We supply cleaning equipment to hospitals, and wards are asking for a machine that disinfects an empty room without staff inside. We need a self-driving disinfection robot that uses peroxide fog, UV-C light and plasma air treatment.

1. Fog at least 1.2 litres an hour, released 1.2 m or more above the floor.
2. Hold at least 9 litres of dilute peroxide. Size frame and drive for 11 kg of liquid. Staff must be able to fill and drain it where it stands, and a leak must not reach the electronics.
3. Drive at up to 1.5 m/s, climb a 1:12 ramp with a full tank and cross 10 mm door sills.
4. From top speed on a level floor, stop within 1 m when the emergency stop is pressed or the power fails. A dead robot must still be pushable by hand.
5. Pass a 600 mm gap beside a bed and turn on the spot inside a 650 mm circle. Height at most 1.6 m, dry mass at most 85 kg.
6. Run 2.4 hours on a charge.
7. Fit our existing dock: two contacts, 71 mm between centres, 52 mm above the floor, 29.2 V and 8 A.
8. Switch the ultraviolet off by itself when a person comes near.
9. Staff operate it standing and gloved, at a panel 800 to 1,000 mm above the floor.
10. The outside is wiped daily and stands in its own fog.
11. Battery and air filter must come out without removing the main covers.
12. We expect 300 a year, at a middle price. The maker builds small-series equipment from sheet metal and formed plastic. There is money for a few small injection moulds, none for one the size of a body shell, and assembly is by hand.

## Design

I start with the loads. The dry robot should come to about 75 kg; with 11 kg of liquid that is 86 kg. A 1:12 ramp then pulls back with 86 × 9.81 × 0.083 = 70 N. Stopping from 1.5 m/s within 1 m needs at least 1.1 m/s², or 97 N. These two forces size the drive and the brakes.

**A base that turns in its own outline**

With two driven wheels on the centre line, the robot turns about its own axis. Driven wheels 160 mm further back would swing the front edge through a radius of about 400 mm, an 800 mm circle, which is too wide. So the wheels go in the middle, on a 380 mm track, with four castors at the corners.

The castors need room out to 251 mm from the axis. A round base would have to be over 510 mm wide to cover them. A rounded square covers them at 482 mm wide and 522 mm across the corners, which leaves 59 mm each side in a 600 mm gap.

Six wheels on a rigid plate would leave the driven pair hanging over a dip, so those two are sprung, with 10 mm of travel each way. Each aluminium carrier slides on two hardened 12 mm posts in ball bushes. Each of its two springs has a rate of about 2.2 N/mm and is squeezed 32 mm, which gives 70 N. Two springs and roughly 4.7 kg of wheel and carrier put about 186 N on the floor per wheel.

I buy 165 mm hub motors, 5 N m rated and 12 N m peak, which need no reducer. Two give 2 × 5 / 0.0825 = 121 N continuously and 291 N at peak. The spring-applied brakes in the hubs also hold 5 N m each. The bushes carry the wheel's 47 mm overhang, up to 132 N a bush with the wheel lifted 10 mm. Peak thrust adds about 38 N in the same direction and 257 N at right angles, so the sum is near 310 N against their 410 N rating.

**Liquid above electronics**

I would like the tank at the bottom, but the battery's place between the wheels is only 160 × 240 × 110 mm, or 4.2 litres. The battery and driver stay there on a steel drawer, and the tank goes above the electronics. A leak must therefore have its own way out: the tank stands on bearers in a formed PP tray, from which a 12 mm pipe runs down through every deck below it and drains to the floor.

The rotomoulded HDPE tank has an inside area of about 55,600 mm². With 186 mm of liquid up to the upper float it holds 10.3 litres.

An ultrasonic atomizer needs a steady depth over its discs, and the tank's level changes by most of those 186 mm. So the atomizer sits in a PP basin hung from the tank's lid. A pump feeds the basin, and a standpipe holds the liquid at 58 mm. The pump gives 1.5 litres a minute at 0.3 m; its highest lift is about 0.27 m. It delivers far more than the 1.5 litres an hour that leave as fog, and the rest runs back. A fan with a non-return flap pushes the fog up a 50 mm pipe to seven nozzles. Condensate runs back down.

The plasma cell gets its own sheet duct and two hoods to the grilles at the back, so treated air passes no electronics.

**Frame, column and skin at 300 a year**

The frame is a 6 mm steel chassis and four 5 mm steel decks. Slotted aluminium posts join them, except the electronics deck, which stands on five brass spacers. Steel takes M3 to M6 threads directly. Aluminium decks would be lighter, but most of that mass lies below the tank, where a short base needs it.

The column has to hold the fog pipe and the four lamps. I use an extrusion, 152 × 80 mm with 2.5 mm walls. Two webs leave a 56 mm channel for the pipe and a bay on each side for lamps behind quartz, and the screw ports come with the section. A folded box would need all of these added.

The big shells are vacuum-formed ABS, 3 or 4 mm thick, because an injection mould of that size is ruled out. Forming needs draft: the skirt leans in 3 mm over its 145 mm height. Openings are routed afterwards. The small moulds go to the two air hoods and the fan's intake cowl. Small trims and bonding blocks are printed, so they need no tools. The wet parts we make are PP, HDPE or stainless steel, apart from the tank's gasket.

**Seeing, stopping and wiring**

A lidar looks out through a slot between skirt and body. The decks there are 20 mm apart, and the 8 mm light ring leaves 12 mm for the beam. Eight ultrasonic pairs, four floor sensors and a depth camera cover part of what it misses. Four person sensors, one on each side, drop the relays of lamps and atomizer. The front one looks out through the face panel, 718 mm up, because the other three would miss whoever walks up to the screen. Its output is in series with the left one's, over a short lead inside the upper shell, so it needs no further plug on the switching board. The stop button opens the contactor; the brakes close and the computer stays on. A "push" position of the main switch lifts the brakes only.

Cables rise on both sides of the battery, through grommets in two decks. Everything above the tank deck unplugs at two panels in that deck. The wheel leads hang in a notch in the chassis, so they can follow the suspension.

**Building it and opening it again**

Assembly goes upward: chassis and drives, skirt, lower deck, electronics, then the tank and the mist unit, built on the bench. The bell-shaped body shell drops over these. Then come the top deck with its column, the upper shell with the screen, the lamps and the head. The battery drawer, hatch and bottom band go in last.

In service the drawer slides out behind the hatch; filter, tap and drain hose are behind the rear door. Atomizer and pump are a workshop job, because the top deck has to come off first. I accept that in exchange for a closed tank.

**Check against the brief**

1. Fog: rated 1.5 litres an hour, released at 1,411 mm. Height met; rate to be tested.
2. Liquid: 10.3 litres, met. About 1.7 litres remain when the lower float switches. Filler and tap are at the back, met, though the door's three screws must come out before the tap can be reached. The leak path is to be tested.
3. Speed: the wheels turn at up to 1,040° a second, and 18.2 rad/s × 0.0825 m = 1.5 m/s, met. Ramp: 70 N against 121 N, met. Sills: missed in one case. From a standstill against a 10 mm edge, a full robot's front castors need 236 × 1.33 = 315 N, and the motors peak at 291 N. It has to arrive rolling, and that is to be tested. Larger castors would help, but a 75 mm wheel sweeps 12 mm further out. Still, they must be fitted: they need 236 × 0.93 = 219 N and a tyre friction of 0.59, to be tested, and the base can grow by 25 mm. The chassis, only 70 mm above the floor, must rise by about as much to let them under, while the driven wheels and the dock's contacts keep their heights.
4. Stopping: 121 / 86 = 1.4 m/s², so 0.8 m on the level. Met, if the brakes close within 0.13 s and the tyres find a friction of 0.33; both are to be tested, also on wet floors. Down a 1:12 ramp it would take 1.9 m, so the software must allow only 0.9 m/s there, a limit that is still to be set. In the same 0.13 s the robot rolls 0.12 m and gains 0.81 × 0.13 = 0.11 m/s; braking then takes 1.01² / (2 × 0.59) = 0.86 m, which makes 0.98 m. Pushing by hand: met while the battery can still feed the brakes, missed when it is empty or the main fuse has blown, because the brakes need current to open. The hubs need a mechanical brake release that staff can work from outside, and it must keep the contactor open while it is pulled, or the robot could drive off without brakes.
5. Width 482 mm, met. Turning circle about 550 mm over the switch knob, met. Height 1,411 mm, met. Mass about 75 kg by estimate, to be weighed. Larger castors further out and a bumper make the base wider and heavier, and a larger battery would add mass, so gap, circle and mass must then be checked again.
6. Running time: 840 Wh / 350 W = 2.4 hours, with no reserve, so an ageing battery will miss it. A larger battery and a place for it, or a lower load, must be found before release. To be tested.
7. Dock: contacts at 71 and 52 mm, met. They lie 8 mm behind the face around them, so the dock's reach is to be tested. Its 29.2 V and 8 A go to the battery's fused charge port, but that port's charge rating and the drop over its blocking diode aren't listed; the battery's supplier must confirm both.
8. Ultraviolet cut-off: provided, with a person sensor on each of the four sides. To be tested.
9. Panel: missed in part. The resistive touchscreen is centred about 900 mm up, as asked, but the stop button is lower, at 768 mm, and the main switch is only 165 mm up, so staff must stoop to turn it. The button must move up to the panel, beside a small new switch for the 12 V supply, which also holds the contactor closed. The main switch can then stay on, down by the battery: its 40 A would overload the 8 A plugs on the way up. The upper shell's front ends about 800 mm up, close under the screen, so a place for button and switch has to be worked out.
10. Wiping and fog: to be tested on the painted and bonded parts.
11. Battery and filter: met. The battery's top, 190 mm up, passes under the hatchway's edge at 195 mm, and the filter lifts out behind the rear door; the main shells stay on.
12. Tooling: three small injection moulds, met. The forming tools, the tank's mould and the column's die are not costed, nor is the price; the maker's costing must settle both before release.

Three weak spots remain. The base is short, so a sideways push of about 35 N at the head already lifts an empty robot's near castors. They must move out as far as the 600 mm gap and the 650 mm circle allow, with room for a bumper; whether that passes the trade's tilt and push tests, or ballast or a shorter column is needed too, has to be worked out. There is no contact bumper. One must run round the base, clear of the dock, the ultrasonic pairs and the battery's hatch, and open the contactor; how fast the robot may then drive near people has to be worked out. Four 8 W lamps and one 80 mm air fan treat only what is close by, so the fog does most of the work. What dose and air flow a ward needs, and how large lamps, fan and battery must then be, is to be worked out before release.

The model that follows still lacks these changes. Castors, bumper, battery, lamps, air fan, hand-released brakes and the higher controls all hold up its release.

design.py (build123d, millimetres) builds the pieces and their assembly, and ends with product, the parts list, where each made piece names the folder of its shop programs. Its other words: bodies: what moves as one, the first standing still; joins: how the copies of a body hold; joints: a tree, each at 0 in the pose drawn; holds_by: the pair that keeps a setting, or hand, or load; stops: copies that meet at the end of a range; rolls: how it runs on the floor; springs: their two ends; cables: drawn only; order: each copy with the way it comes from, and how far; show: about six seconds of the product at work; along: threaded on before the wire is fixed; carries: the load of its use; yearly: how many are made in a year; spec: the ratings, loads, sizes and flows of such a product; drives: what moves each axis; tools: tool points with their payload. Part 1 of 5:

FILE: design.py
"""Hospital disinfection robot: peroxide fog, UV-C and a plasma air cell on a round-cornered two-wheel base. The front is -y."""

import functools
import math

from build123d import *


def sin(angle):
    return math.sin(math.radians(angle))


def cos(angle):
    return math.cos(math.radians(angle))


def both(*points):
    """Each point and its mirror image in x."""
    return [(s * p[0], *p[1:]) for p in points for s in (1, -1)]


def four(x, y, y0=0):
    return both((x, y0 - y), (x, y0 + y))


# ---------------------------------------------------------------- sizes of the skin
WALL, THIN_WALL, BOND, RIM_PLAY = 4, 3, 0.15, 0.2  # formed shells, small formed pieces, line of glue or tape, play at a trimmed rim
EDGE_BREAK = 0.4  # on cut edges that a hand meets
BULGE, PLAN_ARC = 20, 15  # the base's corners stand this far outside its circle; half the angle of a side's arc
BAND_Z0, BAND_Z1, BAND_HALF0, BAND_HALF1, BAND_EDGE = 26, 76.5, 238, 241, 12
SKIRT_Z0, SKIRT_Z1, SKIRT_HALF0, SKIRT_HALF1 = 77, 222, 241, 238
GAP_Z, GAP_END = 201, 31  # the lidar's gap: its sill, and the y at which it ends
PORT_X, PORT_Z, PORT_PITCH, PORT_D = (42, 134, 205), 148.5, 17, 11  # pairs of ultrasonic ports
INSERT_Z0, INSERT_Z1, INSERT_HALF0, INSERT_HALF1, INSERT_PROUD = 34, 76.5, 103, 82, 1.5  # charging insert
INSERT_NOTCH, INSERT_BACK = (154, 40), -219.5  # width and sill of the band's notch for its plug, and the y of its back
BAR_Z, BAR_L, BAR_H, BAR_T, BAR_GAP, BAR_Y = 52, 69, 10, 8, 2, -233  # two contacts in line
BAR_SCREW_PITCH, BAR_THREAD, TERMINAL_WINDOW, TERMINAL_T, TERMINAL_SHIFT = 44, 6, (22, 8), 0.8, 6.5  # the lead's terminal lies on the bare bar
REAR_PORT = (60, 212)  # x and z of the two pairs that look back
HATCH_HALF, HATCH_TOP, HATCH_R, HATCH_SCREW_Z = 112, 195, 2.5, 135  # the battery's hatch in the back
RING_HALF, RING_W, RING_T, RING_END = 233, 38, 8, -25  # light ring
BODY_ARC = ((189, 480), (183.8, 660), (173.5, 900))  # radius and height of the round body
FLARE = ((208, 239, 20), (222, 238, 20), (234, 235, 19.7), (250, 227, 19), (275, 215, 17), (300, 207, 14.5), (330, 200.5, 11.5), (370, 195, 7.8), (410, 192, 4.3), (450, 190.2, 1.5))  # height, half width, bulge
ROUND_ROWS = range(480, 751, 30)  # heights at which the bell is round
SEAM_LOW, SEAM_HIGH = (615, 30.5), (626, 28.5)  # the black seam's edges: height on the axis, slope
TRIM_MID, TRIM_H, TRIM_NOTCH = (620, 29.5), 46, 12.5
DOOR_Y, DOOR_Z0, DOOR_Z1, DOOR_R, DOOR_GAP, DOOR_BEVEL = 37, 290, 520, 50, 1, 40
VENT_W, VENT_PITCH = 8, 12
AIR_VENTS, DOOR_VENTS, MIST_VENTS = (256.5, 45, 11), (430, 70, 3), (783, 27, 4)  # z, length and number of slots
DOOR_VENT_X, MIST_VENT_X = 54, 58  # the door's two banks lie clear of what drips from the filler
POD_Z, POD_W, POD_H, POD_PROUD = 493, 72, 27, 5  # the depth camera's pod
CAMERA_W, CAMERA_H, CAMERA_D, CAMERA_NOSE = 60, 18, 22, (50, 13)
STRIP_HALF, STRIP_PROUD, STRIP_FOOT, STRIP_NECK, LENS_Z0, LENS_Z1, LENS_SLOT = 9.5, 3.5, 26, 12.5, 320, 412, (12, 80)
CREASE_Y, CREASE_Z, TILT, CREASE_R, LEDGE_BORE = -2, 845.5, 14.5, 6, 155  # shoulder, top and screen all lean by TILT
SHOULDER_BASE, SHOULDER_TOP, SHOULDER_SHIFT, SHOULDER_H, SHOULDER_R = (171, 177), (138, 146), 6, 37, 6
COVER_BASE, COVER_TOP, COVER_H, COVER_R, COVER_NOTCH = (131, 139), (129, 137), 13, 6, 41
PANEL_W, PANEL_Z0, PANEL_ROUND, PANEL_PROUD, PANEL_RISE, CREASE_PLAY = 116, 625, 40, 2.2, 34, 0.6  # face panel
PANEL_RIM = (3, 0.7)  # width and depth of the step round it
STOP_Z, STOP_HOLE, STOP_BOSS, STOP_WINDOW = 768, 22.3, 42, 44  # 22 mm panel hole to IEC 60947-5-1
PILOT_Z, PILOT_W, PILOT_H, PILOT_WINDOW = 670, 18, 38, (24, 44)
EYE_D, EYE_PLACES = 18, ((178, 729), (90, 800), (2, 729), (270, 718))  # person sensors, by angle and height: right, back, left, front
SCREEN_W, SCREEN_L, SCREEN_H, SCREEN_V, SCREEN_EDGE, SCREEN_R, SCREEN_CHAMFER = 254, 196, 20, -55, 8, 6, 0.8
GLASS_W, GLASS_L, GLASS_T, ACTIVE = 228, 174, 12, (211, 158)
GLASS_POCKET = (GLASS_W + 0.6, GLASS_L + 0.6, 5.3)
SCREEN_GROOVE, VESA, SCREEN_LEAD = (2, 1, 2.5), 75, 24  # the seam round its edge: width, depth, below the top; VESA 75 pattern
SCREEN_LEAD_X = 68  # the lead passes beside the bracket
COLUMN_Y, COLUMN_W, COLUMN_D, COLUMN_FRONT, COLUMN_FLANK, COLUMN_R, COLUMN_WALL = 70, 152, 80, 100, 48, 5, 2.5
COLUMN_WEB, COLUMN_PORT, PORT_BOSS = (28, 2), (33, 32), 11  # webs and screw ports
WINDOW_W, WINDOW_Z0, WINDOW_Z1, FLANK_SCREW_Y, FLANK_SCREW_Z = 32, 945, 1263, 13, (1282, 1303)
COLLAR_Z, COLLAR_T, COLLAR_PLAY = 940, 2.4, 0.6
COLLAR_EAR, COLLAR_SEAL = (3.5, 36, 16, 6), (1.5, 0.3)  # ears under the windows: proud, wide, high, above the collar; the seal's thickness and its grip on the column
HEAD_Z, HEAD_R, BOWL_DOME, BOWL_H, HEAD_RING_H, CAP_TOP = 1328, 104, 17, 36, 17, 75  # heights in the head count from the column's top
HEAD_RING_TOP, HEAD_RING_BORE, CAP_FLAT, HEAD_SCREW_R, HEAD_SCREW_SEAT, BOWL_FOOT = 99, 96, 75, 90, 22, 88
PLENUM_R, PLENUM_FLOOR, CAP_SPIGOT, CAP_ROOF = 78, (20, 23.5), 12, 10
NOZZLE_R, NOZZLES, NOZZLE_D, NOZZLE_H, NOZZLE_BORE, NOZZLE_THREAD = 57, 6, 28, 8, 14, (20, 1.5)

# ---------------------------------------------------------------- sizes of the inside
PLATE, DECK, SHEET, LIGHT_SHEET, EAR = 6, 5, 2, 1.5, 3  # chassis, decks, steel brackets, light sheet, feet of bought units
TAPPED = 18  # depth of the threads in the ends of profiles
TRACK, WHEEL_D, WHEEL_W, HUB_D, BRAKE_D, AXLE_D, AXLE_FLAT = 380, 165, 45, 136, 72, 16, 6.5  # 6.5 inch hub motors with spring-applied brakes
AXLE_Z = WHEEL_D / 2
CARRIER_X, CARRIER_W, CARRIER_L, CARRIER_H, CARRIER_LUG, GUIDE_Y, CLAMP_SCREW = 143, 38, 122, 68, 44, 45, (10, 15)
TRAVEL, BUFFER, BUMP_STOP = 10, (30, 3), (30, 30, 8, 20)  # bump stop: across, high, thread, stud
BUSH, BUSH_PROUD = (12, 21, 30), 3  # linear ball bush LM12UU: bore, outside, length; the upper one centres the spring
AXLE_CAP_T = 8  # bears its four screws at 3 N m
GUIDE_D, GUIDE_SPIGOT, GUIDE_THREAD = BUSH[0], 10, 15
SPRING_D, SPRING_WIRE, SPRING_COILS, SPRING_FREE = 26, 2.2, 7, 72  # 70 N each as fitted, which leaves half the weight on the castors
CASTOR_X, CASTOR_Y, CASTOR_SWEEP = 132, 160, 44  # as far out as the band lets them swivel
CASTOR_D = 50  # wheel diameter
CASTOR_W = 20  # tread width
CASTOR_H = 70  # total height, floor to plate top
CASTOR_PL = 60  # plate length
CASTOR_PW = 60  # plate width
CASTOR_PT = 2  # plate thickness
CASTOR_HX = 48  # bolt holes apart, along the plate's length
CASTOR_HY = 48  # bolt holes apart, along its width
CASTOR_HOLE = 6.2  # bolt hole
CASTOR_OFF = 16  # axle behind the swivel axis
CASTOR_HUB = 25  # hub length, between the fork's legs
CASTOR_AXLE = 6  # axle bolt
CASTOR_T = 2  # fork sheet thickness
CASTOR_RACE = 40  # diameter of the swivel bearing
CASTOR_RH = 8  # height of the swivel bearing
CASTORS = four(CASTOR_X, CASTOR_Y)
CHASSIS_Z, CHASSIS_HALF, WHEEL_NOTCH, LEAD_NOTCH = CASTOR_H, 235, (164, 88), (94, 28)  # notch for the motor's leads: inner end, width
CHASSIS_TOP = CHASSIS_Z + PLATE
CARRIER_Z = CHASSIS_TOP + BUFFER[1] + TRAVEL
SPRING_Z = CARRIER_Z + CARRIER_H
BAND_WHEEL_SLOT, BAND_POSTS = (54, 152), four(198, 104)
BLOCK_R, BLOCK_W, BLOCK_H, BLOCK_FOOT = 240, 30, 34, 7  # skirt blocks, on the diagonals
BAR_X = (BAR_L + BAR_GAP) / 2
BAR_SCREW_X = [s * (BAR_X + t * BAR_SCREW_PITCH / 2) for s in (1, -1) for t in (1, -1)]
BATTERY, BATTERY_SCREWS, BATTERY_HANDLE = (160, 240, 110), four(60, 100), (110, 34, 96)  # handle: wide, proud, height
TRAY_T, TRAY_END, TRAY_EARS, TRAY_SCREW = 4, 223, (92, 24), (84, 211)  # the tray is a drawer that slides out at the back
STRAP_Y, STRAP_W, STRAP_SCREW, STRAP_PLAY = 40, 30, 95, 1  # the straps guide it
BATTERY_Z = CHASSIS_TOP + TRAY_T
HATCH_SILL = CHASSIS_TOP - 1  # the band's rim under the hatch lies below the drawer's way
SWITCH_X, SWITCH_Z, SWITCH_HOLE = 156, 165, 22.5
GROMMET, SMALL_GROMMET = (30, 24, 37, 33), (16, 12, 21, 18)  # hole, bore, flange, lip
CHASSIS_WAYS, RISERS = both((25, -170)), both((105, 42))
CLIFFS, CLIFF_WINDOW = four(62, 196), 18
SPILL_AT, SPILL_D, SPILL_HOLE = (89, 68), 12, 15  # the drip tray's pipe runs through all decks to the floor

POST_W, POST_L, POST_CORE = 20, 40, 5  # slotted profile 20 x 40, slot 6
LOWER_POSTS, MIDDLE_POSTS, UPPER_POSTS = [(*p, 90) for p in four(105, 95)], [*both((55, -65, 0)), *both((162, 55, 90))], [(*p, 90) for p in four(132, 62)]
LOWER_DECK_Z, LOWER_DECK_HALF, BODY_DECK_HALF, TANK_DECK_Z, TANK_DECK_R, TOP_DECK_Z = 197, 233, 231, 320, 192, 810
LOWER_DECK_TOP, BODY_DECK_TOP, TANK_DECK_TOP, TOP_DECK_TOP = LOWER_DECK_Z + DECK, SKIRT_Z1 + DECK, TANK_DECK_Z + DECK, TOP_DECK_Z + DECK
TOP_DECK = ((55, -140), (142, -85), (142, 85), (80, 115))
DECK_POSTS = [(0, -70), *both((195, 30), (30, 205))]
DECK_FLATS = ((135, 172), (90, 187))  # on the tank deck, for the filter and for the door's lug: angle, distance
PLUG_PANEL, PLUG_PANELS = (64, 30, 12), both((162, -8))  # in the tank deck: for the shells' leads, and for the mist unit's
LIDAR_Y, LIDAR_Z, LIDAR_W, LIDAR_BASE, LIDAR_D, LIDAR_H, LIDAR_PITCH, LIDAR_SCREW = -160, 183, 60, 24, 56, 38, 44, (48, 18)
GAP_WALL, GAP_WALL_FOOT, GAP_WALL_PITCH = ((34, -108), (229, 30)), 18, 170
BOARD, BOARD_AT, BOARD_PITCH, BOARD_RISE = (120, 90, 1.6), (0, 20), (110, 80), 10
BOARD_PLUGS = {**{name: (-42 + 14 * k, 37) for k, name in enumerate(("air fan", "mist fan", "ring", "floats", "back sensor", "right sensor", "left sensor"))},
               **{name: (-42 + 14 * k, -37) for k, name in enumerate(("bus", "strip", "status", "pump", "valve", "relays", "supply"))}}
SOCKET = (9, 7, 6)  # keyed socket on a bought unit
DUCT_Y, DUCT_L, DUCT_IN, DUCT_FOOT, CELL_X, CELL_L = 129, 124, 82, 17, -20, 70  # the duct lies across the back; the air goes toward +x
FILTER, FILTER_AT, FILTER_PLAY, FILTER_FRAME = (84, 14), 185, 0.5, 4  # width and thickness; its middle on the diagonal
HOOD_WALL, HOOD_PLAY, HOOD_SPIGOT, HOOD_NOSE, HOOD_SCREW, HOOD_DRAFT = 2, 0.3, 10, 204, 56, 0.6
HOOD_R, SHUT_OFF = HOOD_WALL / 2, 4  # radius of inside corners; the lean of a hood's open end, where the mould's halves meet
HOOD_EAR = (135, 6)  # width over both ears, and their land beside the screws
HOOD_HALF, FILTER_RIB = 45.5, (8, 1.2)  # half the hood's width at the filter; a rib's size at its tip
FOAM, FOAM_GAP = (6, 5), 3.7  # tape between a hood and the shell: width and thickness; it is squeezed by a quarter
FAN_S, FAN_T, FAN_PITCH, FAN_BORE, FAN_HUB, FAN_BLADES = 80, 25, 71.5, 76, 35, 7  # 80 mm fan, holes 71.5 apart
ANCHOR_ANGLE, ANCHOR_R, FOOT_R, ANCHOR_W, ANCHOR_H, PEG_D = 19, 200, 230, 24, 24, 6  # the bell stands on the body deck: screwed behind, on pegs in front
STAY_ANGLE, STAY_Z, STAY_W, STAY_SCREWS = 40, 838, 16, (130, 142)  # the upper shell is screwed to two stays on the top deck
LUG_ANGLE, LUG_W, LUG_L, LUG_T, DOOR_SCREW_EDGE = 45, 30, 44, 9, 13
LENS_BACK = -186

TANK_Y, TANK_W, TANK_L, TANK_H, TANK_R, TANK_EDGE, TANK_LAND, TANK_WALL = 4, 226, 280, 395, 70, 10, 21, 4
BEARER, BEARER_PITCH, TANK_BUFFER = (200, 15, 25), 82, (22, 5.8, 40)  # the tank stands on bearers in the tray, between rubber buffers on the tie rods
DRIP_Z = TANK_DECK_TOP + THIN_WALL
TANK_Z = DRIP_Z + BEARER[2]
SUMP, SUMP_PROUD, SUMP_EDGE, DRAIN_Z = (52, 50, 44), 10, 6, 354  # the tap's bore begins 7 below the tank's floor
TAP_BORE, TAP_OUTLET, TAP_BARB = 9, 12, (14, 28)
HOSE, HOSE_BEND, HOSE_TOP, HOSE_PARK, HOSE_SOCKET = (16, 12), 28, 435, -42, (20, 30)  # the stowed hose; the x and the size of the socket for its end
DRIP_H, DRIP_PLAY, DRIP_EDGE, DRIP_TONGUE, DRAFT = 10, 2, 4, ((54, 184), 97), 3  # the tongue reaches under the tap: its corner, and the y at which it starts
GASKET, GASKET_GROOVE, LID_PLAY = 4, (11, 7, 2.7), 0.5  # the groove: inside the tank's outline, wide, deep; the lid seats on the tank
LID_T, RODS, ROD_L = 15, four(112, 112, TANK_Y), 462
LID_Z = TANK_Z + TANK_H
LID_TOP = LID_Z + LID_T
FILLER_Y, FILLER_Z, FILLER_ANGLE, FILLER_BOSS, FILLER_WINDOW, FILLER_WINDOW_Z = 160, 600, 30, 56, 64, 613  # a soft grommet takes up 5 mm between neck and shell
FILLER_THREAD, FILLER_BORE, SOCKET_D, SOCKET_H, SOCKET_IN, NECK_L, NECK_RELIEF = (36, 2), 26, 50, 6, 14, 50, 4
NECK_D, NECK_PINS = 44, (37, 3, 6)  # the neck's body and the socket's spigot; holes for a pin spanner: apart, across, deep
PLUG_THREAD, PLUG_L, PLUG_TAPPED, PLUG_CORE = (30, 1.5), 12, 15, 20
DRAIN_HOLE, GLAND_D, GLAND_WAY, LID_GLANDS = 21.5, 16, 11, ((28, -105), (-58, 45))  # drain G1/2; glands M16 x 1.5, outside and inside the basin
BASIN_Y, BASIN_W, BASIN_L, BASIN_R, BASIN_DEEP, LIQUID = 8, 150, 196, 40, 180, 58
BASIN_FLOOR = LID_Z - BASIN_DEEP
BASIN_SCREWS = [*four(BASIN_W / 2 + 10, 45, BASIN_Y), (0, BASIN_Y - BASIN_L / 2 - 10), (0, BASIN_Y + BASIN_L / 2 + 10)]
ATOMIZER_Y, ATOMIZER_D, ATOMIZER_H, ATOMIZER_PITCH, DISC_D = 34, 99, 27, 60, 20
OVERFLOW_AT, OVERFLOW_D, FEED_AT, FEED_D, VALVE_AT, FLOAT_AT = (-32, -38), 20, (34, -26), 12, (-2, -56), (31, -57)
PUMP, PUMP_CLEAR, DRAIN_SEAL = (44, 52, 42), 7, (30, 21, 2)  # the pump hangs free in a low tank too; the seal is squeezed by a fifth
MIST_FAN_Y, BAFFLE_W, BAFFLE_SCREWS, SPLASH_W, SPLASH_DROP = -42, 130, both((20, 20)), 64, 21
FLAP_D, FLAP_Z, FLAP_FLANGE, FLAP_OPEN = 68, 1.75, 1.5, 55  # the non-return flap under the mist fan
COWL_IN, COWL_H, COWL_FLOOR, COWL_SCREWS = 84, 40, 120, ((-51, MIST_FAN_Y), (92, 60))  # the screws' blind pilots keep clear of the gasket's groove
PIPE_D, PIPE_WALL, PIPE_SOCKET, CORD, GROOVE_W, BOWL_SCREW_SEAT = 50, 2, 11, 2.5, 3.15, 8
PIPE_BORE, PIPE_SEAT, PIPE_GROOVE = PIPE_D / 2 - PIPE_WALL, PIPE_D / 2 + 0.2, PIPE_D / 2 + 0.8 * CORD  # radii
PIPE_END, PIPE_CHAMFER, BOWL_GROOVE_Z = 13, 1, 4  # the pipe slides 7 each way in the bowl's O-ring, for the tolerances of tank, frame and column
CAP_BORE, CAP_GROOVE, COLUMN_PLAY, BOWL_SCREW_BORE = PLENUM_R - 8, PLENUM_R - 0.8 * CORD, 0.5, 10
HEAD_HOLES, HEAD_SCREW_HOLE = [(HEAD_SCREW_R * cos(a), HEAD_SCREW_R * sin(a)) for a in range(30, 360, 60)], (7.5, 4, 14)  # counterbore, clearance, depth of the pilot
LID_PILOT, LEAD_IN, RELIEF, CELL_PLUG = 12, 0.5, 3, (16, 55)  # the cell's plug: hole in the duct, height
NOZZLE_PLACES = [(0, 0), *((NOZZLE_R * cos(k * 360 / NOZZLES), NOZZLE_R * sin(k * 360 / NOZZLES)) for k in range(NOZZLES))]

LAMP_D, LAMP_L, LAMP_X, LAMP_Y, LAMP_Z, HOLDER, HOLDER_HOLES, LAMP_LEAD_Z = 16, 288, 60, 10, 968.5, (22, 38, 12), ((-6, 5), (-6, -5)), 855  # T5 tubes with G5 caps
REFLECTOR_W, REFLECTOR_TAB, REFLECTOR_HOOK, WING, PANE = 40, 1322, 14, 33, (2, 40, 328)
SEAT_PIN, LAMP_PLUG, LAMP_PLUG_X = (3, 12), (12, 16, 14), 42  # the cassette rests on a spring pin, and unplugs at its top
BRACKET_W, BRACKET_LEGS, BRACKET_FOOT, BRACKET_SCREW_X, BRACKET_EYE, CLINCH_HOLE = 100, (-115, -3), 24, 30, 10, 5.4  # eyes for the heads of the screen's screws; holes for self-clinching nuts M4


# ---------------------------------------------------------------- outlines and bodies that several pieces share
UP, DOWN = (Align.CENTER, Align.CENTER, Align.MIN), (Align.CENTER, Align.CENTER, Align.MAX)
FAR = 600  # beyond every shell
CLEAR = {3: 3.4, 4: 4.5, 5: 5.5, 6: 6.6}  # clearance holes
TAPPING, PILOT = {2.9: 3.2, 3.5: 4}, {2.9: 2.3, 3.5: 2.8}  # clearance and pilot holes for tapping screws
SUNK = {4: 8.96, 6: 13.44}  # countersinks for ISO 10642
FRONT = Plane.XZ  # sketches as seen from the front: x across, y up; extruded toward the viewer
CREASE = Plane((0, CREASE_Y, CREASE_Z), (1, 0, 0), Vector(0, 0, 1).rotate(Axis.X, TILT))
DOOR_PLANE = Plane((BODY_ARC[0][0] - WALL, DOOR_Y, (DOOR_Z0 + DOOR_Z1) / 2), (-sin(DOOR_BEVEL), cos(DOOR_BEVEL), 0), (cos(DOOR_BEVEL), sin(DOOR_BEVEL), 0))


def sloped(height, slope):
    return Plane((0, 0, height), (1, 0, 0), Vector(0, 0, 1).rotate(Axis.X, slope))


def plan_radii(half, bulge):
    """Radius of a side and of a corner of the base's outline."""
    step = bulge / ((math.sqrt(2) - 1) * sin(PLAN_ARC) + cos(PLAN_ARC) - 1)
    corner = half - step * (1 + sin(PLAN_ARC) - cos(PLAN_ARC))
    return corner + step, corner


def plan(half, bulge=BULGE, z=0):
    """The base's outline of eight tangent arcs; without bulge it is a circle."""
    side, tip = plan_radii(half, bulge)[0], (half + bulge) * cos(45)
    x, y = half - side * (1 - cos(PLAN_ARC)), side * sin(PLAN_ARC)
    arcs = (((x, -y), (half, 0), (x, y)), ((x, y), (tip, tip), (y, x)))
    return Wire([Edge.make_three_point_arc(*(Vector(*p, z).rotate(Axis.Z, turn) for p in arc)) for turn in (0, 90, 180, 270) for arc in arcs])


def skirt_half(z):
    return SKIRT_HALF0 + (SKIRT_HALF1 - SKIRT_HALF0) * (z - SKIRT_Z0) / (SKIRT_Z1 - SKIRT_Z0)


def skirt_spot(x, z):
    """The plane on the skirt's front half at x and z, its normal pointing out."""
    half = skirt_half(z)
    side, corner = plan_radii(half, BULGE)
    hub = (half + BULGE - corner) * cos(45)
    centre, radius = (Vector(0, side - half, z), side) if abs(x) < side * sin(PLAN_ARC) else (Vector(math.copysign(hub, x), -hub, z), corner)
    out = Vector(x - centre.X, -math.sqrt(radius**2 - (x - centre.X) ** 2)) / radius
    lean = (SKIRT_HALF0 - SKIRT_HALF1) / (SKIRT_Z1 - SKIRT_Z0)
    return Plane(centre + out * radius, Vector(0, 0, 1).cross(out), out + Vector(0, 0, lean))


def back_spot(x, z):
    """The same on the skirt's back half."""
    return Plane(Rot(0, 0, 180) * skirt_spot(-x, z).location)


def body_radius(z):
    return sum(r * math.prod((z - other) / (height - other) for _, other in BODY_ARC if other != height) for r, height in BODY_ARC)


def body_spot(angle, z):
    """The plane on the round body at an angle from +x, its normal pointing out."""
    out = Vector(1, 0).rotate(Axis.Z, angle)
    return Plane(out * body_radius(z) + Vector(0, 0, z), Vector(0, 0, 1).cross(out), out + Vector(0, 0, body_radius(z - 0.5) - body_radius(z + 0.5)))


@functools.cache
def band_body(wall, top=BAND_Z1):
    half = lambda z: BAND_HALF0 + (BAND_HALF1 - BAND_HALF0) * (z - BAND_Z0) / (BAND_Z1 - BAND_Z0) - wall
    with BuildPart() as body:
        add(Solid.make_loft([plan(half(z), z=z) for z in (BAND_Z0 + wall, top)], ruled=True))
        fillet(body.edges().group_by(Axis.Z)[0], BAND_EDGE - wall)
    return body.part


@functools.cache
def skirt_body(wall, low=SKIRT_Z0, top=SKIRT_Z1):
    return Solid.make_loft([plan(skirt_half(z) - wall, z=z) for z in (low, top)], ruled=True)


def bell_rows(wall):
    """The bell's sections, set in by wall square to its surface."""
    rows = [*FLARE, *((z, body_radius(z), 0) for z in ROUND_ROWS)]
    out = []
    for k, (z, half, bulge) in enumerate(rows):
        a, b = rows[max(k - 1, 0)], rows[min(k + 1, len(rows) - 1)]
        side, corner = (b[1] - a[1]) / (b[0] - a[0]), (b[1] + b[2] - a[1] - a[2]) / (b[0] - a[0])
        lean = math.atan(side)
        out.append((z + wall * math.sin(lean), half - wall * math.cos(lean), bulge and bulge + wall * (math.cos(lean) - math.hypot(1, corner) + corner * math.sin(lean))))
    return out


@functools.cache
def bell_body(wall):
    return Solid.make_loft([plan(half, bulge, z) for z, half, bulge in bell_rows(wall)])


def bell_spot(z, side):
    """The plane on the bell's centre line at the front (side -1) or the back (1), its normal pointing out."""
    point, normal = max(bell_body(0).find_intersection_points(Axis((0, 0, z), (0, side, 0))), key=lambda hit: hit[0].Y * side)
    return Plane(point, (-side, 0, 0), normal * math.copysign(1, normal.Y * side))


@functools.cache
def round_body(wall, low=470, top=BODY_ARC[-1][1]):
    with BuildPart() as body:
        with BuildSketch(Plane.YZ):
            with BuildLine():
                arc = ThreePointArc(*[(body_radius(z) - wall, z) for z in (low, (low + top) / 2, top)])
                Polyline(arc @ 1, (0, top), (0, low), arc @ 0)
            make_face()
        revolve(axis=Axis.Z)
    return body.part


@functools.cache
def upper_body(wall):
    with BuildPart() as body:
        add(round_body(wall))
        split(bisect_by=CREASE.offset(-wall), keep=Keep.BOTTOM)
        fillet(body.faces().sort_by(Axis.Z)[-1].edges(), CREASE_R - wall)
    return body.part


def oval_cone(base, top, shift, height, wall, low, high):
    """A cone between two ellipses (shift: the y of their centres), set in by wall and cut off at the heights low and high."""
    ends = ((base[0], top[0]), (base[1] + shift[0], top[1] + shift[1]), (base[1] - shift[0], top[1] - shift[1]))
    sections = []
    for z in (low, high):
        across, back, front = (a + (b - a) * z / height - wall * math.hypot(1, (b - a) / height) for a, b in ends)
        with BuildSketch(Plane.XY.offset(z)) as section:
            with Locations((0, (back - front) / 2)):
                Ellipse(across, (back + front) / 2)
        sections.append(section.sketch)
    with BuildPart() as cone:
        loft(sections, ruled=True)
    return cone.part


@functools.cache
def shoulder_body(wall, low=0):
    with BuildPart() as body:
        add(oval_cone(SHOULDER_BASE, SHOULDER_TOP, (0, SHOULDER_SHIFT), SHOULDER_H, wall, low, SHOULDER_H - wall))
        fillet(body.edges().group_by(Axis.Z)[-1], SHOULDER_R - wall)
    return body.part


@functools.cache
def cover_body(wall, low=0):
    with BuildPart() as body:
        add(oval_cone(COVER_BASE, COVER_TOP, (SHOULDER_SHIFT, SHOULDER_SHIFT), COVER_H, wall, low, COVER_H - wall))
        fillet(body.edges().group_by(Axis.Z)[-1], COVER_R - wall)
    return body.part


def column_outline(grow=0):
    """The column's eight-sided section about its own axis."""
    x, y = COLUMN_W / 2, COLUMN_D / 2
    half = [(COLUMN_FRONT / 2, -y), (x, -COLUMN_FLANK / 2), (x, COLUMN_FLANK / 2), (COLUMN_FRONT / 2, y)]
    with BuildSketch() as outline:
        Polygon(*half, *[(-u, -v) for u, v in half], align=None)
        fillet(outline.vertices(), COLUMN_R)
        if grow:
            offset(amount=grow)
    return outline.sketch


def door_outline(grow=0):
    """The service door's left half, on the plane square to which its edge is cut."""
    with BuildSketch(DOOR_PLANE) as outline:
        with Locations((FAR / 2, 0)):
            RectangleRounded(FAR + 2 * grow, DOOR_Z1 - DOOR_Z0 + 2 * grow, max(DOOR_R + grow, 2))
    return outline.sketch


def door_room(grow=0):
    with BuildPart() as room:
        extrude(door_outline(grow), amount=FAR, both=True)
        split(bisect_by=Plane.YZ)
        mirror(about=Plane.YZ)
    return room.part


def facing(angle, distance, z):
    """An upright plane that looks out at an angle from +x."""
    out = Vector(1, 0).rotate(Axis.Z, angle)
    return Plane(out * distance + Vector(0, 0, z), Vector(0, 0, 1).cross(out), out)


def vent_slots(seat, vents, shifts=(0,)):
    _, length, count = vents
    with BuildSketch(seat) as slots:
        with Locations(*[(shift, 0) for shift in shifts]):
            with GridLocations(VENT_PITCH, 0, count, 1):
                SlotOverall(length, VENT_W, rotation=90)
    return slots.sketch


def vent_field(seat, vents, margin):
    """The outline round a bank of slots."""
    _, length, count = vents
    with BuildSketch(seat) as field:
        Rectangle((count - 1) * VENT_PITCH + VENT_W + 2 * margin, length + 2 * margin)
    return field.sketch


def hatch_outline(grow=0):
    """The hatchway, with the cutter's radius in its corners; grown or shrunk for the hatch, it is square."""
    with BuildSketch(facing(90, SKIRT_HALF0, HATCH_TOP + grow)) as outline:
        Rectangle(2 * (HATCH_HALF + grow), 2 * HATCH_TOP, align=(Align.CENTER, Align.MAX))
        if not grow:
            fillet(outline.vertices(), HATCH_R)
    return outline.sketch


def front_window(z, width, height, radius):
    with BuildSketch(FRONT) as window:
        with Locations((0, z)):
            RectangleRounded(width, height, radius)
    return window.sketch


def cover_notch():
    """The top cover's notch round the collar, open to the back."""
    x, flat = COLUMN_W / 2 + COLLAR_PLAY + COLLAR_T + 0.5, COLUMN_FRONT / 2 + 1
    rise = (COLUMN_D - COLUMN_FLANK) / 2 + 1
    with BuildSketch() as notch:
        Polygon((flat, COVER_NOTCH), (x, COVER_NOTCH + rise), (x, FAR / 3), (-x, FAR / 3), (-x, COVER_NOTCH + rise), (-flat, COVER_NOTCH), align=None)
        fillet(notch.vertices(), COLUMN_R + COLLAR_T)
    return notch.sketch


def strip(points, thickness, radius):
    """The section of a bent sheet along the corner points of its middle line."""
    points = [Vector(p) for p in points]
    ways = [(b - a).normalized() for a, b in zip(points, points[1:])]
    left = [Vector(-w.Y, w.X) for w in ways]
    mitres = [left[0], *((a + b) / (1 + a.dot(b)) for a, b in zip(left, left[1:])), left[-1]]
    sides = [[p + m * (s * thickness / 2) for p, m in zip(points, mitres)] for s in (-1, 1)]
    with BuildSketch() as section:
        Polygon(*sides[0], *sides[1][::-1], align=None)
        for k, (a, b) in enumerate(zip(ways, ways[1:]), 1):
            for side, s in zip(sides, (-1, 1)):
                fillet(section.vertices().sort_by_distance(side[k])[0], radius + thickness * (s * a.cross(b).Z < 0))
    return section.sketch


def hat(inside, height, foot, thickness):
    """The section of a hat: its feet lie on y = 0, and it clears inside x height."""
    x, low, top = (inside + thickness) / 2, thickness / 2, height + thickness / 2
    return strip([(-x - foot, low), (-x, low), (-x, top), (x, top), (x, low), (x + foot, low)], thickness, thickness)


def at(x, y, z, way=(0, 0, 1)):
    """A place whose z points along way: for a screw, out of its head."""
    return Plane((x, y, z), z_dir=way).location


def over(points, z):
    return [Pos(x, y, z) for x, y in points]


def under(points, z):
    return [Location((x, y, z), (180, 0, 0)) for x, y in points]


def flat(places):
    return [(p.position.X, p.position.Y) for p in places]


def sharp_edges(part, inside):
    """The edges at which two faces meet in an inside, or else an outside, corner."""
    normals = {}
    for face in part.faces():
        for edge in face.edges():
            normals.setdefault(edge, []).append(face.normal_at(edge @ 0.5))
    steps = {edge: pair[0] - pair[-1] for edge, pair in normals.items()}
    return ShapeList(edge for edge, step in steps.items() if step.length > 0.2 and part.is_inside(edge @ 0.5 + step / 20) == inside)


# ---------------------------------------------------------------- the skin
PORTS = [*(skirt_spot(side * x, PORT_Z) for x in PORT_X for side in (1, -1)), *(Plane(back_spot(*place).location * Rot(0, 0, turn)) for place, turn in zip(both(REAR_PORT), (90, -90)))]
EYES = [body_spot(angle, z) for angle, z in EYE_PLACES]
STOP_SEAT = body_spot(-90, STOP_Z).offset(PANEL_PROUD)
PILOT_SEAT = Plane((0, -body_radius(PILOT_Z) - PANEL_PROUD, PILOT_Z), (1, 0, 0), (0, -1, 0))
POD_SEAT = Plane((0, -body_radius(POD_Z) - POD_PROUD, POD_Z), (1, 0, 0), (0, -1, 0))
SWITCH_SEAT = back_spot(SWITCH_X, SWITCH_Z)
HATCH_SEATS = [back_spot(*place) for place in both((HATCH_HALF - DOOR_SCREW_EDGE, HATCH_SCREW_Z))]
STAY_SEATS = [body_spot(angle, STAY_Z) for angle in (STAY_ANGLE, 180 - STAY_ANGLE)]
MOUTH = FILTER_AT + FILTER[1] / 2 + FILTER_PLAY  # where the hoods widen to the grilles
AIR_SEATS = [facing(angle, MOUTH, AIR_VENTS[0]) for angle in (45, 135)]  # outlet, inlet
DOOR_VENT_SEAT = facing(90, BODY_ARC[0][0], DOOR_VENTS[0])
MIST_VENT_SEAT = Plane(Pos(MIST_VENT_X, 0) * facing(90, TANK_Y + TANK_L / 2, MIST_VENTS[0]).location)
DOOR_SEATS = [*(body_spot(90 + turn, DOOR_Z1 - DOOR_SCREW_EDGE) for turn in (LUG_ANGLE, -LUG_ANGLE)), bell_spot(DOOR_Z0 + DOOR_SCREW_EDGE, 1)]
FILLER = Plane((0, FILLER_Y, FILLER_Z), (1, 0, 0), (0, cos(FILLER_ANGLE), sin(FILLER_ANGLE)))
FILLER_SEAT = body_spot(90, FILLER_WINDOW_Z)
VESA_HOLES = four(VESA / 2, VESA / 2, SCREEN_V)
LENS_Z = (LENS_Z0 + LENS_Z1) / 2
TRIM, SEAM = sloped(*TRIM_MID), sloped(*SEAM_HIGH)
STRIP_SEAT = bell_spot(LENS_Z1, -1)
CAMERA_NOTCH = CAMERA_W + 6


def band_openings():
    """Room for wheels, castors, cliff sensors and the spill pipe in the band's floor."""
    with BuildSketch() as openings:
        with Locations(*both((TRACK / 2, 0))):
            RectangleRounded(*BAND_WHEEL_SLOT, 8)
        with Locations(*CASTORS):
            Circle(CASTOR_SWEEP)
        with Locations(*CLIFFS):
            Circle(CLIFF_WINDOW / 2)
        with Locations(SPILL_AT):
            Circle(SPILL_HOLE / 2)
    return openings.sketch


def make_bottom_band():
    with BuildPart() as band:
        add(band_body(0))
        add(band_body(WALL, BAND_Z1 + 10), mode=Mode.SUBTRACT)
        extrude(band_openings(), amount=BAND_Z0 + BAND_EDGE, mode=Mode.SUBTRACT)
        with Locations((0, -BAND_HALF1, INSERT_NOTCH[1])):
            Box(INSERT_NOTCH[0], 40, BAND_Z1, align=UP, mode=Mode.SUBTRACT)
        with Locations((0, 0, HATCH_SILL)):  # sill of the battery's hatch
            Box(2 * HATCH_HALF, FAR, BAND_Z1, align=(Align.CENTER, Align.MIN, Align.MIN), mode=Mode.SUBTRACT)
        with Locations(*[(x, y, BAND_Z0) for x, y in BAND_POSTS]):
            Cylinder(CLEAR[4] / 2, 3 * WALL, mode=Mode.SUBTRACT)
    return band.part


def make_charging_insert():
    with BuildPart() as insert:
        with BuildSketch(FRONT):
            Polygon((-INSERT_HALF0, INSERT_Z0), (INSERT_HALF0, INSERT_Z0), (INSERT_HALF1, INSERT_Z1), (-INSERT_HALF1, INSERT_Z1), align=None)
            fillet(vertices(), 5)
        extrude(amount=FAR)
        add(band_body(-INSERT_PROUD), mode=Mode.INTERSECT)
        add(band_body(-BOND), mode=Mode.SUBTRACT)
        with BuildPart() as plug:
            extrude(front_window(BAR_Z, INSERT_NOTCH[0] - 1, 2 * (BAR_Z - INSERT_NOTCH[1]) - 1, 4), amount=FAR)
            add(band_body(-INSERT_PROUD / 2), mode=Mode.INTERSECT)
            split(bisect_by=FRONT.offset(-INSERT_BACK))
        with Locations((0, BAR_Y + BAR_T, BAR_Z)):  # pocket for the contacts
            Box(2 * BAR_L + BAR_GAP + 0.6, 30, BAR_H + 0.6, align=(Align.CENTER, Align.MAX, Align.CENTER), mode=Mode.SUBTRACT)
        with Locations(*[Location((x, INSERT_BACK, BAR_Z), (90, 0, 0)) for x in BAR_SCREW_X]):
            Cylinder(CLEAR[3] / 2, 20, mode=Mode.SUBTRACT)
        with BuildSketch(FRONT):  # windows for the terminals
            with Locations(*both((BAR_X, BAR_Z))):
                SlotOverall(*TERMINAL_WINDOW)
        extrude(amount=FAR, mode=Mode.SUBTRACT)
    return insert.part


def make_charging_contact():
    with BuildPart() as contact:
        Box(BAR_L, BAR_H, BAR_T, align=UP)
        with GridLocations(BAR_SCREW_PITCH / 2, 0, 3, 1):
            Cylinder(1.5, BAR_THREAD, align=UP, mode=Mode.SUBTRACT)  # M3
    return contact.part


def make_skirt():
    with BuildPart() as skirt:
        add(skirt_body(0))
        add(skirt_body(WALL, SKIRT_Z0 - 5, SKIRT_Z1 + 5), mode=Mode.SUBTRACT)
        with Locations((0, GAP_END, GAP_Z)):  # the lidar's gap
            Box(FAR, FAR, 30, align=(Align.CENTER, Align.MAX, Align.MIN), mode=Mode.SUBTRACT)
        with Locations(*[port * Pos(0, s * PORT_PITCH / 2) for port in PORTS for s in (1, -1)]):
            Cylinder(PORT_D / 2, 4 * WALL, mode=Mode.SUBTRACT)
        with Locations(SWITCH_SEAT):
            Cylinder(SWITCH_HOLE / 2, 4 * WALL, mode=Mode.SUBTRACT)
        extrude(hatch_outline(), amount=30, both=True, mode=Mode.SUBTRACT)
    return skirt.part


def make_battery_hatch():
    with BuildPart() as hatch:
        extrude(hatch_outline(-DOOR_GAP), amount=30, both=True)
        add(skirt_body(0), mode=Mode.INTERSECT)
        add(skirt_body(WALL, SKIRT_Z0 - 5), mode=Mode.SUBTRACT)
        with Locations(*HATCH_SEATS):
            Cylinder(CLEAR[4] / 2, 4 * WALL, mode=Mode.SUBTRACT)
    return hatch.part


def make_hatch_lug():
    return door_lug(HATCH_SEATS[0].location * Rot(0, 0, 90), 1, skirt_body)


def make_skirt_block():
    with BuildPart() as block:
        with Locations(Rot(0, 0, 45) * Pos(BLOCK_R - 10, 0, CHASSIS_TOP)):
            Box(40, BLOCK_W, BLOCK_FOOT, align=(Align.MIN, Align.CENTER, Align.MIN))
            with Locations((18, 0, 0)):
                Box(20, BLOCK_W, BLOCK_H, align=(Align.MIN, Align.CENTER, Align.MIN))
            with Locations((10, 0, 0)):
                Cylinder(CLEAR[5] / 2, 3 * BLOCK_FOOT, mode=Mode.SUBTRACT)
        add(skirt_body(WALL + BOND, SKIRT_Z0 - 5), mode=Mode.INTERSECT)
    return block.part


def make_light_ring():
    with BuildPart() as ring:
        extrude(Face(plan(RING_HALF), [plan(RING_HALF - RING_W)]), amount=RING_T, dir=(0, 0, 1))
        split(bisect_by=FRONT.offset(-RING_END))
    return ring.part


def bell_windows():
    """The openings for the camera and for the upright light."""
    with BuildSketch(STRIP_SEAT) as windows:
        with Locations((0, POD_Z - LENS_Z1 - CAMERA_H / 2 - 2)):
            RectangleRounded(CAMERA_NOTCH, 2 * CAMERA_H + 6, 4, align=(Align.CENTER, Align.MIN))
        with Locations((0, LENS_Z - LENS_Z1)):
            RectangleRounded(LENS_SLOT[0], LENS_SLOT[1] + 1, 4)
    return windows.sketch


def make_bell_shell():
    with BuildPart() as bell:
        add(bell_body(0))
        split(bisect_by=Plane.XY.offset(SKIRT_Z1 + RIM_PLAY))
        split(bisect_by=sloped(*SEAM_LOW), keep=Keep.BOTTOM)
        add(bell_body(WALL), mode=Mode.SUBTRACT)
        add(door_room(), mode=Mode.SUBTRACT)
        extrude(bell_windows(), amount=30, both=True, mode=Mode.SUBTRACT)
        for seat in AIR_SEATS:
            extrude(vent_slots(seat, AIR_VENTS), amount=80, mode=Mode.SUBTRACT)
        with Locations(FILLER_SEAT):
            Cylinder(FILLER_WINDOW / 2, 6 * WALL, mode=Mode.SUBTRACT)
    return bell.part


def door_vents():  # they let the electronics' warm air out
    return vent_slots(DOOR_VENT_SEAT, DOOR_VENTS, (DOOR_VENT_X, -DOOR_VENT_X))


def make_service_door():
    with BuildPart() as door:
        add(door_room(-DOOR_GAP))
        add(bell_body(0), mode=Mode.INTERSECT)
        add(bell_body(WALL), mode=Mode.SUBTRACT)
        extrude(door_vents(), amount=30, both=True, mode=Mode.SUBTRACT)
        with Locations(*DOOR_SEATS):
            Cylinder(CLEAR[4] / 2, 4 * WALL, mode=Mode.SUBTRACT)
    return door.part


def door_lug(seat, way, shell=bell_body):
    """A lug that is bonded inside a shell and reaches behind its door's edge, with the hole for an M4 insert."""
    with BuildPart() as lug:
        with Locations(seat * Pos(0, way * (LUG_L / 2 - 9), -WALL - LUG_T)):
            Box(LUG_W, LUG_L, 3 * LUG_T, align=UP)
        add(shell(WALL + BOND), mode=Mode.INTERSECT)
        with Locations(seat):
            Cylinder(2.5, 4 * LUG_T, mode=Mode.SUBTRACT)
    return lug.part


def make_upper_door_lug():
    return door_lug(DOOR_SEATS[0], 1)


def make_lower_door_lug():
    return door_lug(DOOR_SEATS[2], -1)


def bell_block(angle, radius):
    """A block that is bonded inside the bell and stands on the body deck, with a toe that reaches in past radius."""
    with BuildPart() as block:
        with Locations(Rot(0, 0, angle) * Pos(radius, 0, BODY_DECK_TOP)):
            with Locations((-8, 0, 0)):
                Box(60, ANCHOR_W, BLOCK_FOOT, align=(Align.MIN, Align.CENTER, Align.MIN))
            with Locations((6, 0, 0)):
                Box(60, ANCHOR_W, ANCHOR_H, align=(Align.MIN, Align.CENTER, Align.MIN))
        add(bell_body(WALL + BOND), mode=Mode.INTERSECT)
    return block.part


def make_bell_anchor():
    with BuildPart() as anchor:
        add(bell_block(ANCHOR_ANGLE, ANCHOR_R))
        extrude(holes((CLEAR[5], ANCHOR_HOLES[:1])), amount=FAR, mode=Mode.SUBTRACT)
    return anchor.part


def make_right_bell_anchor():
    with BuildPart() as anchor:
        add(make_bell_anchor())
        mirror(about=Plane.YZ, mode=Mode.REPLACE)
    return anchor.part


def make_bell_foot():
    with BuildPart() as foot:
        add(bell_block(-45, FOOT_R))
        with Locations((*PEG_HOLES[0], BODY_DECK_TOP)):
            Cylinder(PEG_D / 2, DECK, align=DOWN)
        chamfer(foot.edges().group_by(Axis.Z)[0], 1)
    return foot.part


def make_seam_trim():
    with BuildPart() as trim:
        Box(FAR, FAR, TRIM_H)
        add(TRIM.to_local_coords(round_body(WALL + BOND)), mode=Mode.INTERSECT)
        add(TRIM.to_local_coords(round_body(WALL + BOND + THIN_WALL)), mode=Mode.SUBTRACT)
        with Locations((0, 0, TRIM_NOTCH - TRIM_H / 2)):  # for the camera
            Box(CAMERA_NOTCH, FAR, TRIM_H, align=(Align.CENTER, Align.MAX, Align.MAX), mode=Mode.SUBTRACT)
    return trim.part


def make_camera_bezel():
    with BuildPart() as bezel:
        with BuildSketch(FRONT):  # the strip's upper end
            with BuildLine():
                flank = ThreePointArc((STRIP_HALF, LENS_Z1), (STRIP_HALF + 0.6, (LENS_Z1 + POD_Z) / 2), (STRIP_NECK, POD_Z - 10))
                mirror(flank, Plane.YZ)
                Line(*both((STRIP_HALF, LENS_Z1)))
                Line(*both((STRIP_NECK, POD_Z - 10)))
            make_face()
        extrude(amount=FAR)
        add(bell_body(-STRIP_PROUD), mode=Mode.INTERSECT)
        with BuildPart() as pod:
            with BuildSketch(POD_SEAT):
                SlotOverall(POD_W, POD_H)
            extrude(amount=-3 * POD_PROUD)
            fillet(pod.edges().group_by(Axis.Y)[0], 2.5)
        add(bell_body(-BOND), mode=Mode.SUBTRACT)
        with BuildSketch(POD_SEAT.offset(-2)):  # pocket for the camera
            SlotOverall(CAMERA_W + 0.6, CAMERA_H + 0.6)
        extrude(amount=-3 * POD_PROUD, mode=Mode.SUBTRACT)
        with BuildSketch(POD_SEAT):
            SlotOverall(CAMERA_NOSE[0] + 0.6, CAMERA_NOSE[1] + 0.6)
        extrude(amount=-POD_PROUD, mode=Mode.SUBTRACT)
    return bezel.part


def make_strip_lens():
    with BuildPart() as lens:
        extrude(front_window(LENS_Z, 2 * STRIP_HALF, LENS_Z1 - LENS_Z0 - 0.6, 1), amount=FAR)
        add(bell_body(-STRIP_PROUD), mode=Mode.INTERSECT)
        add(bell_body(-BOND), mode=Mode.SUBTRACT)
        with BuildPart():  # the light guide through the shell
            extrude(front_window(LENS_Z, LENS_SLOT[0] - 1, LENS_SLOT[1] - 1, 4), amount=FAR)
            add(bell_body(-STRIP_PROUD / 2), mode=Mode.INTERSECT)
            split(bisect_by=FRONT.offset(-LENS_BACK))
    return lens.part


def make_strip_foot():
    with BuildPart() as foot:
        with BuildSketch(FRONT):
            with BuildLine():
                flank = Spline((STRIP_HALF, LENS_Z0), (STRIP_HALF + 3.5, (LENS_Z0 + SKIRT_Z1) / 2 - 8), (STRIP_FOOT, SKIRT_Z1 + 1), tangents=((0, -1), (0.7, -1)))
                mirror(flank, Plane.YZ)
                Line(*both((STRIP_HALF, LENS_Z0)))
                Line(*both((STRIP_FOOT, SKIRT_Z1 + 1)))
            make_face()
        extrude(amount=FAR)
        add(bell_body(-STRIP_PROUD), mode=Mode.INTERSECT)
        add(bell_body(-BOND), mode=Mode.SUBTRACT)
    return foot.part


def upper_windows():
    """The openings behind the face panel."""
    with BuildSketch(STOP_SEAT) as windows:
        Circle(STOP_WINDOW / 2)
        with Locations((0, PILOT_Z - STOP_Z)):
            RectangleRounded(*PILOT_WINDOW, 4)
    return windows.sketch


def on_seam(plane):
    """A plane of the robot, as seen from the upper shell's lower edge."""
    return Plane(SEAM.location.inverse() * plane.location)


def make_upper_shell():
    with BuildPart() as shell:
        add(SEAM.to_local_coords(upper_body(0)))
        split(bisect_by=Plane.XY)
        add(SEAM.to_local_coords(upper_body(THIN_WALL)), mode=Mode.SUBTRACT)  # 1.15 clear of the seam trim
        with Locations(on_seam(CREASE)):  # leaves a ledge for the shoulder
            Cylinder(LEDGE_BORE, 2 * WALL + 1, mode=Mode.SUBTRACT)
        extrude(SEAM.to_local_coords(upper_windows()), amount=-30, mode=Mode.SUBTRACT)
        with Locations(*map(on_seam, EYES)):
            Cylinder(EYE_D / 2, 4 * WALL, mode=Mode.SUBTRACT)
        with Locations(*map(on_seam, STAY_SEATS)):
            Cylinder(CLEAR[4] / 2, 4 * WALL, mode=Mode.SUBTRACT)
        extrude(vent_slots(on_seam(MIST_VENT_SEAT), MIST_VENTS), amount=60, mode=Mode.SUBTRACT)
    return shell.part


def panel_body(inset, proud):
    with BuildPart() as body:
        with BuildSketch(FRONT):
            with Locations((0, PANEL_Z0 + PANEL_ROUND)):
                Ellipse(PANEL_W / 2 - inset, PANEL_ROUND - inset)
                Rectangle(PANEL_W - 2 * inset, FAR / 2, align=(Align.CENTER, Align.MIN))
        extrude(amount=FAR)
        add(round_body(-proud), mode=Mode.INTERSECT)
        add(CREASE * oval_cone(SHOULDER_BASE, SHOULDER_TOP, (0, SHOULDER_SHIFT), SHOULDER_H, -proud - 1.8, -FAR / 2, PANEL_RISE), mode=Mode.INTERSECT)
    return body.part


def make_face_panel():
    with BuildPart() as panel:
        add(panel_body(0, PANEL_PROUD - PANEL_RIM[1]))
        add(panel_body(PANEL_RIM[0], PANEL_PROUD))
        add(upper_body(-BOND), mode=Mode.SUBTRACT)
        with BuildPart(mode=Mode.SUBTRACT):  # room for the formed edge
            add(upper_body(-CREASE_PLAY))
            split(bisect_by=CREASE.offset(-2 * CREASE_R))
        add(CREASE * shoulder_body(-CREASE_PLAY, -1), mode=Mode.SUBTRACT)
        with Locations(STOP_SEAT):  # flat seat for the stop button
            Cylinder(STOP_BOSS / 2, 5, align=DOWN)
            Cylinder(STOP_HOLE / 2, 20, mode=Mode.SUBTRACT)
        with Locations(PILOT_SEAT):
            Box(PILOT_W + 0.4, PILOT_H + 0.4, 20, mode=Mode.SUBTRACT)
        with Locations(EYES[3]):  # the front person sensor looks out here
            Cylinder(EYE_D / 2 + RIM_PLAY, 20, mode=Mode.SUBTRACT)
    return panel.part


def shoulder_opening():
    """The column's way through the shoulder, in the robot's frame."""
    return Pos(0, COLUMN_Y, CREASE_Z) * column_outline(1)

def make_shoulder():
    with BuildPart() as shoulder:
        add(shoulder_body(0, BOND))
        add(shoulder_body(THIN_WALL, -2), mode=Mode.SUBTRACT)
        extrude(CREASE.location.inverse() * shoulder_opening(), amount=FAR, both=True, mode=Mode.SUBTRACT)
        with BuildSketch():
            with Locations(*VESA_HOLES):
                Circle(CLEAR[4] / 2)
            with Locations((SCREEN_LEAD_X, SCREEN_V)):
                Circle(SCREEN_LEAD / 2)
        extrude(amount=FAR, mode=Mode.SUBTRACT)
    return shoulder.part


def make_top_cover():
    with BuildPart() as cover:
        add(cover_body(0, RIM_PLAY))
        add(cover_body(THIN_WALL, -2), mode=Mode.SUBTRACT)
        extrude(cover_notch(), amount=FAR, mode=Mode.SUBTRACT)
        with BuildSketch():
            with Locations(*VESA_HOLES):
                Circle(CLEAR[4] / 2)
            with Locations((SCREEN_LEAD_X, SCREEN_V)):
                Circle(SCREEN_LEAD / 2)
        extrude(amount=FAR, mode=Mode.SUBTRACT)
    return cover.part


def make_screen_housing():
    width, depth, below = SCREEN_GROOVE
    taper = SCREEN_H - SCREEN_EDGE
    with BuildPart() as housing:
        with BuildSketch():
            RectangleRounded(SCREEN_W, SCREEN_L, SCREEN_R)
        extrude(amount=SCREEN_H)
        chamfer(housing.edges().group_by(Axis.Z)[-1], SCREEN_CHAMFER)
        with BuildSketch():  # the back tapers at 45 degrees
            Rectangle(SCREEN_W - 2 * taper, SCREEN_L - 2 * taper)
        with BuildSketch(Plane.XY.offset(SCREEN_H)):
            Rectangle(SCREEN_W + 2 * SCREEN_EDGE, SCREEN_L + 2 * SCREEN_EDGE)
        loft(ruled=True, mode=Mode.INTERSECT)
        with BuildSketch(Plane.XY.offset(SCREEN_H - below)):
            Rectangle(FAR, FAR)
            RectangleRounded(SCREEN_W - 2 * depth, SCREEN_L - 2 * depth, SCREEN_R - depth, mode=Mode.SUBTRACT)
        extrude(amount=-width, mode=Mode.SUBTRACT)
        chamfer([edge for flank in housing.faces().filter_by(Plane.XY).sort_by(Axis.Z)[1:3] for edge in flank.outer_wire().edges()], EDGE_BREAK)
        with BuildSketch(Plane.XY.offset(SCREEN_H)):
            RectangleRounded(*GLASS_POCKET)
        extrude(amount=-GLASS_T, mode=Mode.SUBTRACT)
        chamfer(housing.faces().sort_by(Axis.Z)[-1].inner_wires()[0].edges(), EDGE_BREAK)
        with GridLocations(VESA, VESA, 2, 2):  # VESA 75, M4 from behind
            Hole(2)
        with Locations((SCREEN_LEAD_X, 0)):
            Hole(SCREEN_LEAD / 2)
    return housing.part


def column_section():
    with BuildSketch() as section:
        add(column_outline())
        add(column_outline(-COLUMN_WALL), mode=Mode.SUBTRACT)
        with Locations(*both((COLUMN_WEB[0] + COLUMN_WEB[1] / 2, 0))):
            Rectangle(COLUMN_WEB[1], COLUMN_D - COLUMN_WALL)
        with Locations(*four(*COLUMN_PORT)):
            RectangleRounded(PORT_BOSS, PORT_BOSS + 3, 4)
            Circle(2.1, mode=Mode.SUBTRACT)
    return section.sketch


def column_windows():
    """What is milled through each flank, with heights from the column's foot."""
    with BuildSketch(Plane.YZ) as windows:
        with Locations((0, (WINDOW_Z0 + WINDOW_Z1) / 2 - TOP_DECK_TOP)):
            RectangleRounded(WINDOW_W, WINDOW_Z1 - WINDOW_Z0, 3.5)
        with Locations((0, LAMP_LEAD_Z - TOP_DECK_TOP)):  # for the lamps' leads
            Circle(SMALL_GROMMET[0] / 2)
    return windows.sketch


def make_column():
    length = HEAD_Z - TOP_DECK_TOP
    with BuildPart() as column:
        extrude(column_section(), amount=length)
        for side in (1, -1):
            extrude(Pos(side * COLUMN_W / 2, 0) * column_windows(), amount=COLUMN_WALL + 0.5, both=True, mode=Mode.SUBTRACT)
        flanks = column.faces().filter_by(Plane.YZ).sort_by(Axis.X)
        chamfer([edge for flank in (flanks[0], flanks[-1]) for edge in flank.inner_wires().sort_by(SortBy.LENGTH)[-1].edges()], EDGE_BREAK)  # round the windows
        with Locations(*[Location((x, y, z - TOP_DECK_TOP), (0, 90, 0)) for x, y in four(COLUMN_W / 2, FLANK_SCREW_Y) for z in FLANK_SCREW_Z]):
            Cylinder(TAPPING[2.9] / 2, 3 * COLUMN_WALL, mode=Mode.SUBTRACT)
        with Locations(*[(x, y, z) for x, y in four(*COLUMN_PORT) for z in (0, length)]):
            Cylinder(2.5, 2 * TAPPED, mode=Mode.SUBTRACT)  # M5
        with Locations(Location((0, 0, SEAT_PIN_Z - TOP_DECK_TOP), (0, 90, 0))):  # through both webs
            Cylinder(SEAT_PIN[0] / 2, COLUMN_FRONT, mode=Mode.SUBTRACT)
    return column.part


def make_column_collar():
    proud, width, height, rise = COLLAR_EAR
    with BuildPart() as collar:
        extrude(Pos(0, COLUMN_Y, COLLAR_Z) * column_outline(COLLAR_PLAY + COLLAR_T), amount=-100)
        with BuildPart() as ears:
            with Locations((0, COLUMN_Y, COLLAR_Z + rise)):
                Box(COLUMN_W + 2 * (COLLAR_PLAY + COLLAR_T + proud), width, height, align=DOWN)
            chamfer(ears.edges().group_by(Axis.Z)[0].filter_by(Axis.Y), proud - 0.5)
            fillet(ears.edges().group_by(Axis.Z)[-1], 1.5)
            extrude(Pos(0, COLUMN_Y, COLLAR_Z) * column_outline(COLLAR_PLAY + COLLAR_T + RIM_PLAY), amount=height, mode=Mode.SUBTRACT)
        extrude(Pos(0, COLUMN_Y, COLLAR_Z) * column_outline(COLLAR_PLAY), amount=-100, mode=Mode.SUBTRACT)
        split(bisect_by=CREASE.offset(SHOULDER_H + BOND))
    return collar.part


def make_collar_seal():
    """Lies on the collar and hugs the column, so that what runs down it stays outside."""
    with BuildPart() as seal:
        extrude(column_outline(COLLAR_PLAY + COLLAR_T), amount=COLLAR_SEAL[0])
        extrude(column_outline(-COLLAR_SEAL[1]), amount=COLLAR_SEAL[0], mode=Mode.SUBTRACT)
    return seal.part


def bowl_section():
    with BuildSketch(Plane.XZ) as section:
        with BuildLine():
            dome = ThreePointArc((PIPE_SEAT + 1, -BOWL_DOME), (58, -BOWL_DOME + 4.5), (BOWL_FOOT, -4))
            cheek = ThreePointArc(dome @ 1, (HEAD_R - 4.5, 6.5), (HEAD_R, HEAD_SCREW_SEAT))
            Polyline(cheek @ 1, (HEAD_R, BOWL_H), (PLENUM_R + 1, BOWL_H), (PLENUM_R, BOWL_H - 1), (PLENUM_R, PLENUM_FLOOR[1]), (PIPE_SEAT, PLENUM_FLOOR[0]),
                     (PIPE_SEAT, 1), (PIPE_SEAT + 1, 0), dome @ 0)
        make_face()
    return section.sketch


def make_head_bowl():
    with BuildPart() as bowl:
        revolve(bowl_section(), Axis.Z)
        with Locations((0, 0, BOWL_GROOVE_Z)):  # O-ring groove
            Cylinder(PIPE_GROOVE, GROOVE_W, mode=Mode.SUBTRACT)
        extrude(column_outline(COLUMN_PLAY), amount=-BOWL_DOME, mode=Mode.SUBTRACT)  # seat for the column
        with Locations(*[(x, y, BOWL_SCREW_SEAT) for x, y in four(*COLUMN_PORT)]):
            Cylinder(BOWL_SCREW_BORE / 2, BOWL_H, align=UP, mode=Mode.SUBTRACT)
            Cylinder(CLEAR[5] / 2, BOWL_H, mode=Mode.SUBTRACT)
        with Locations(*over(HEAD_HOLES, HEAD_SCREW_SEAT)):
            Cylinder(HEAD_SCREW_HOLE[0] / 2, BOWL_H, align=DOWN, mode=Mode.SUBTRACT)
            Cylinder(HEAD_SCREW_HOLE[1] / 2, BOWL_H, mode=Mode.SUBTRACT)
    return bowl.part
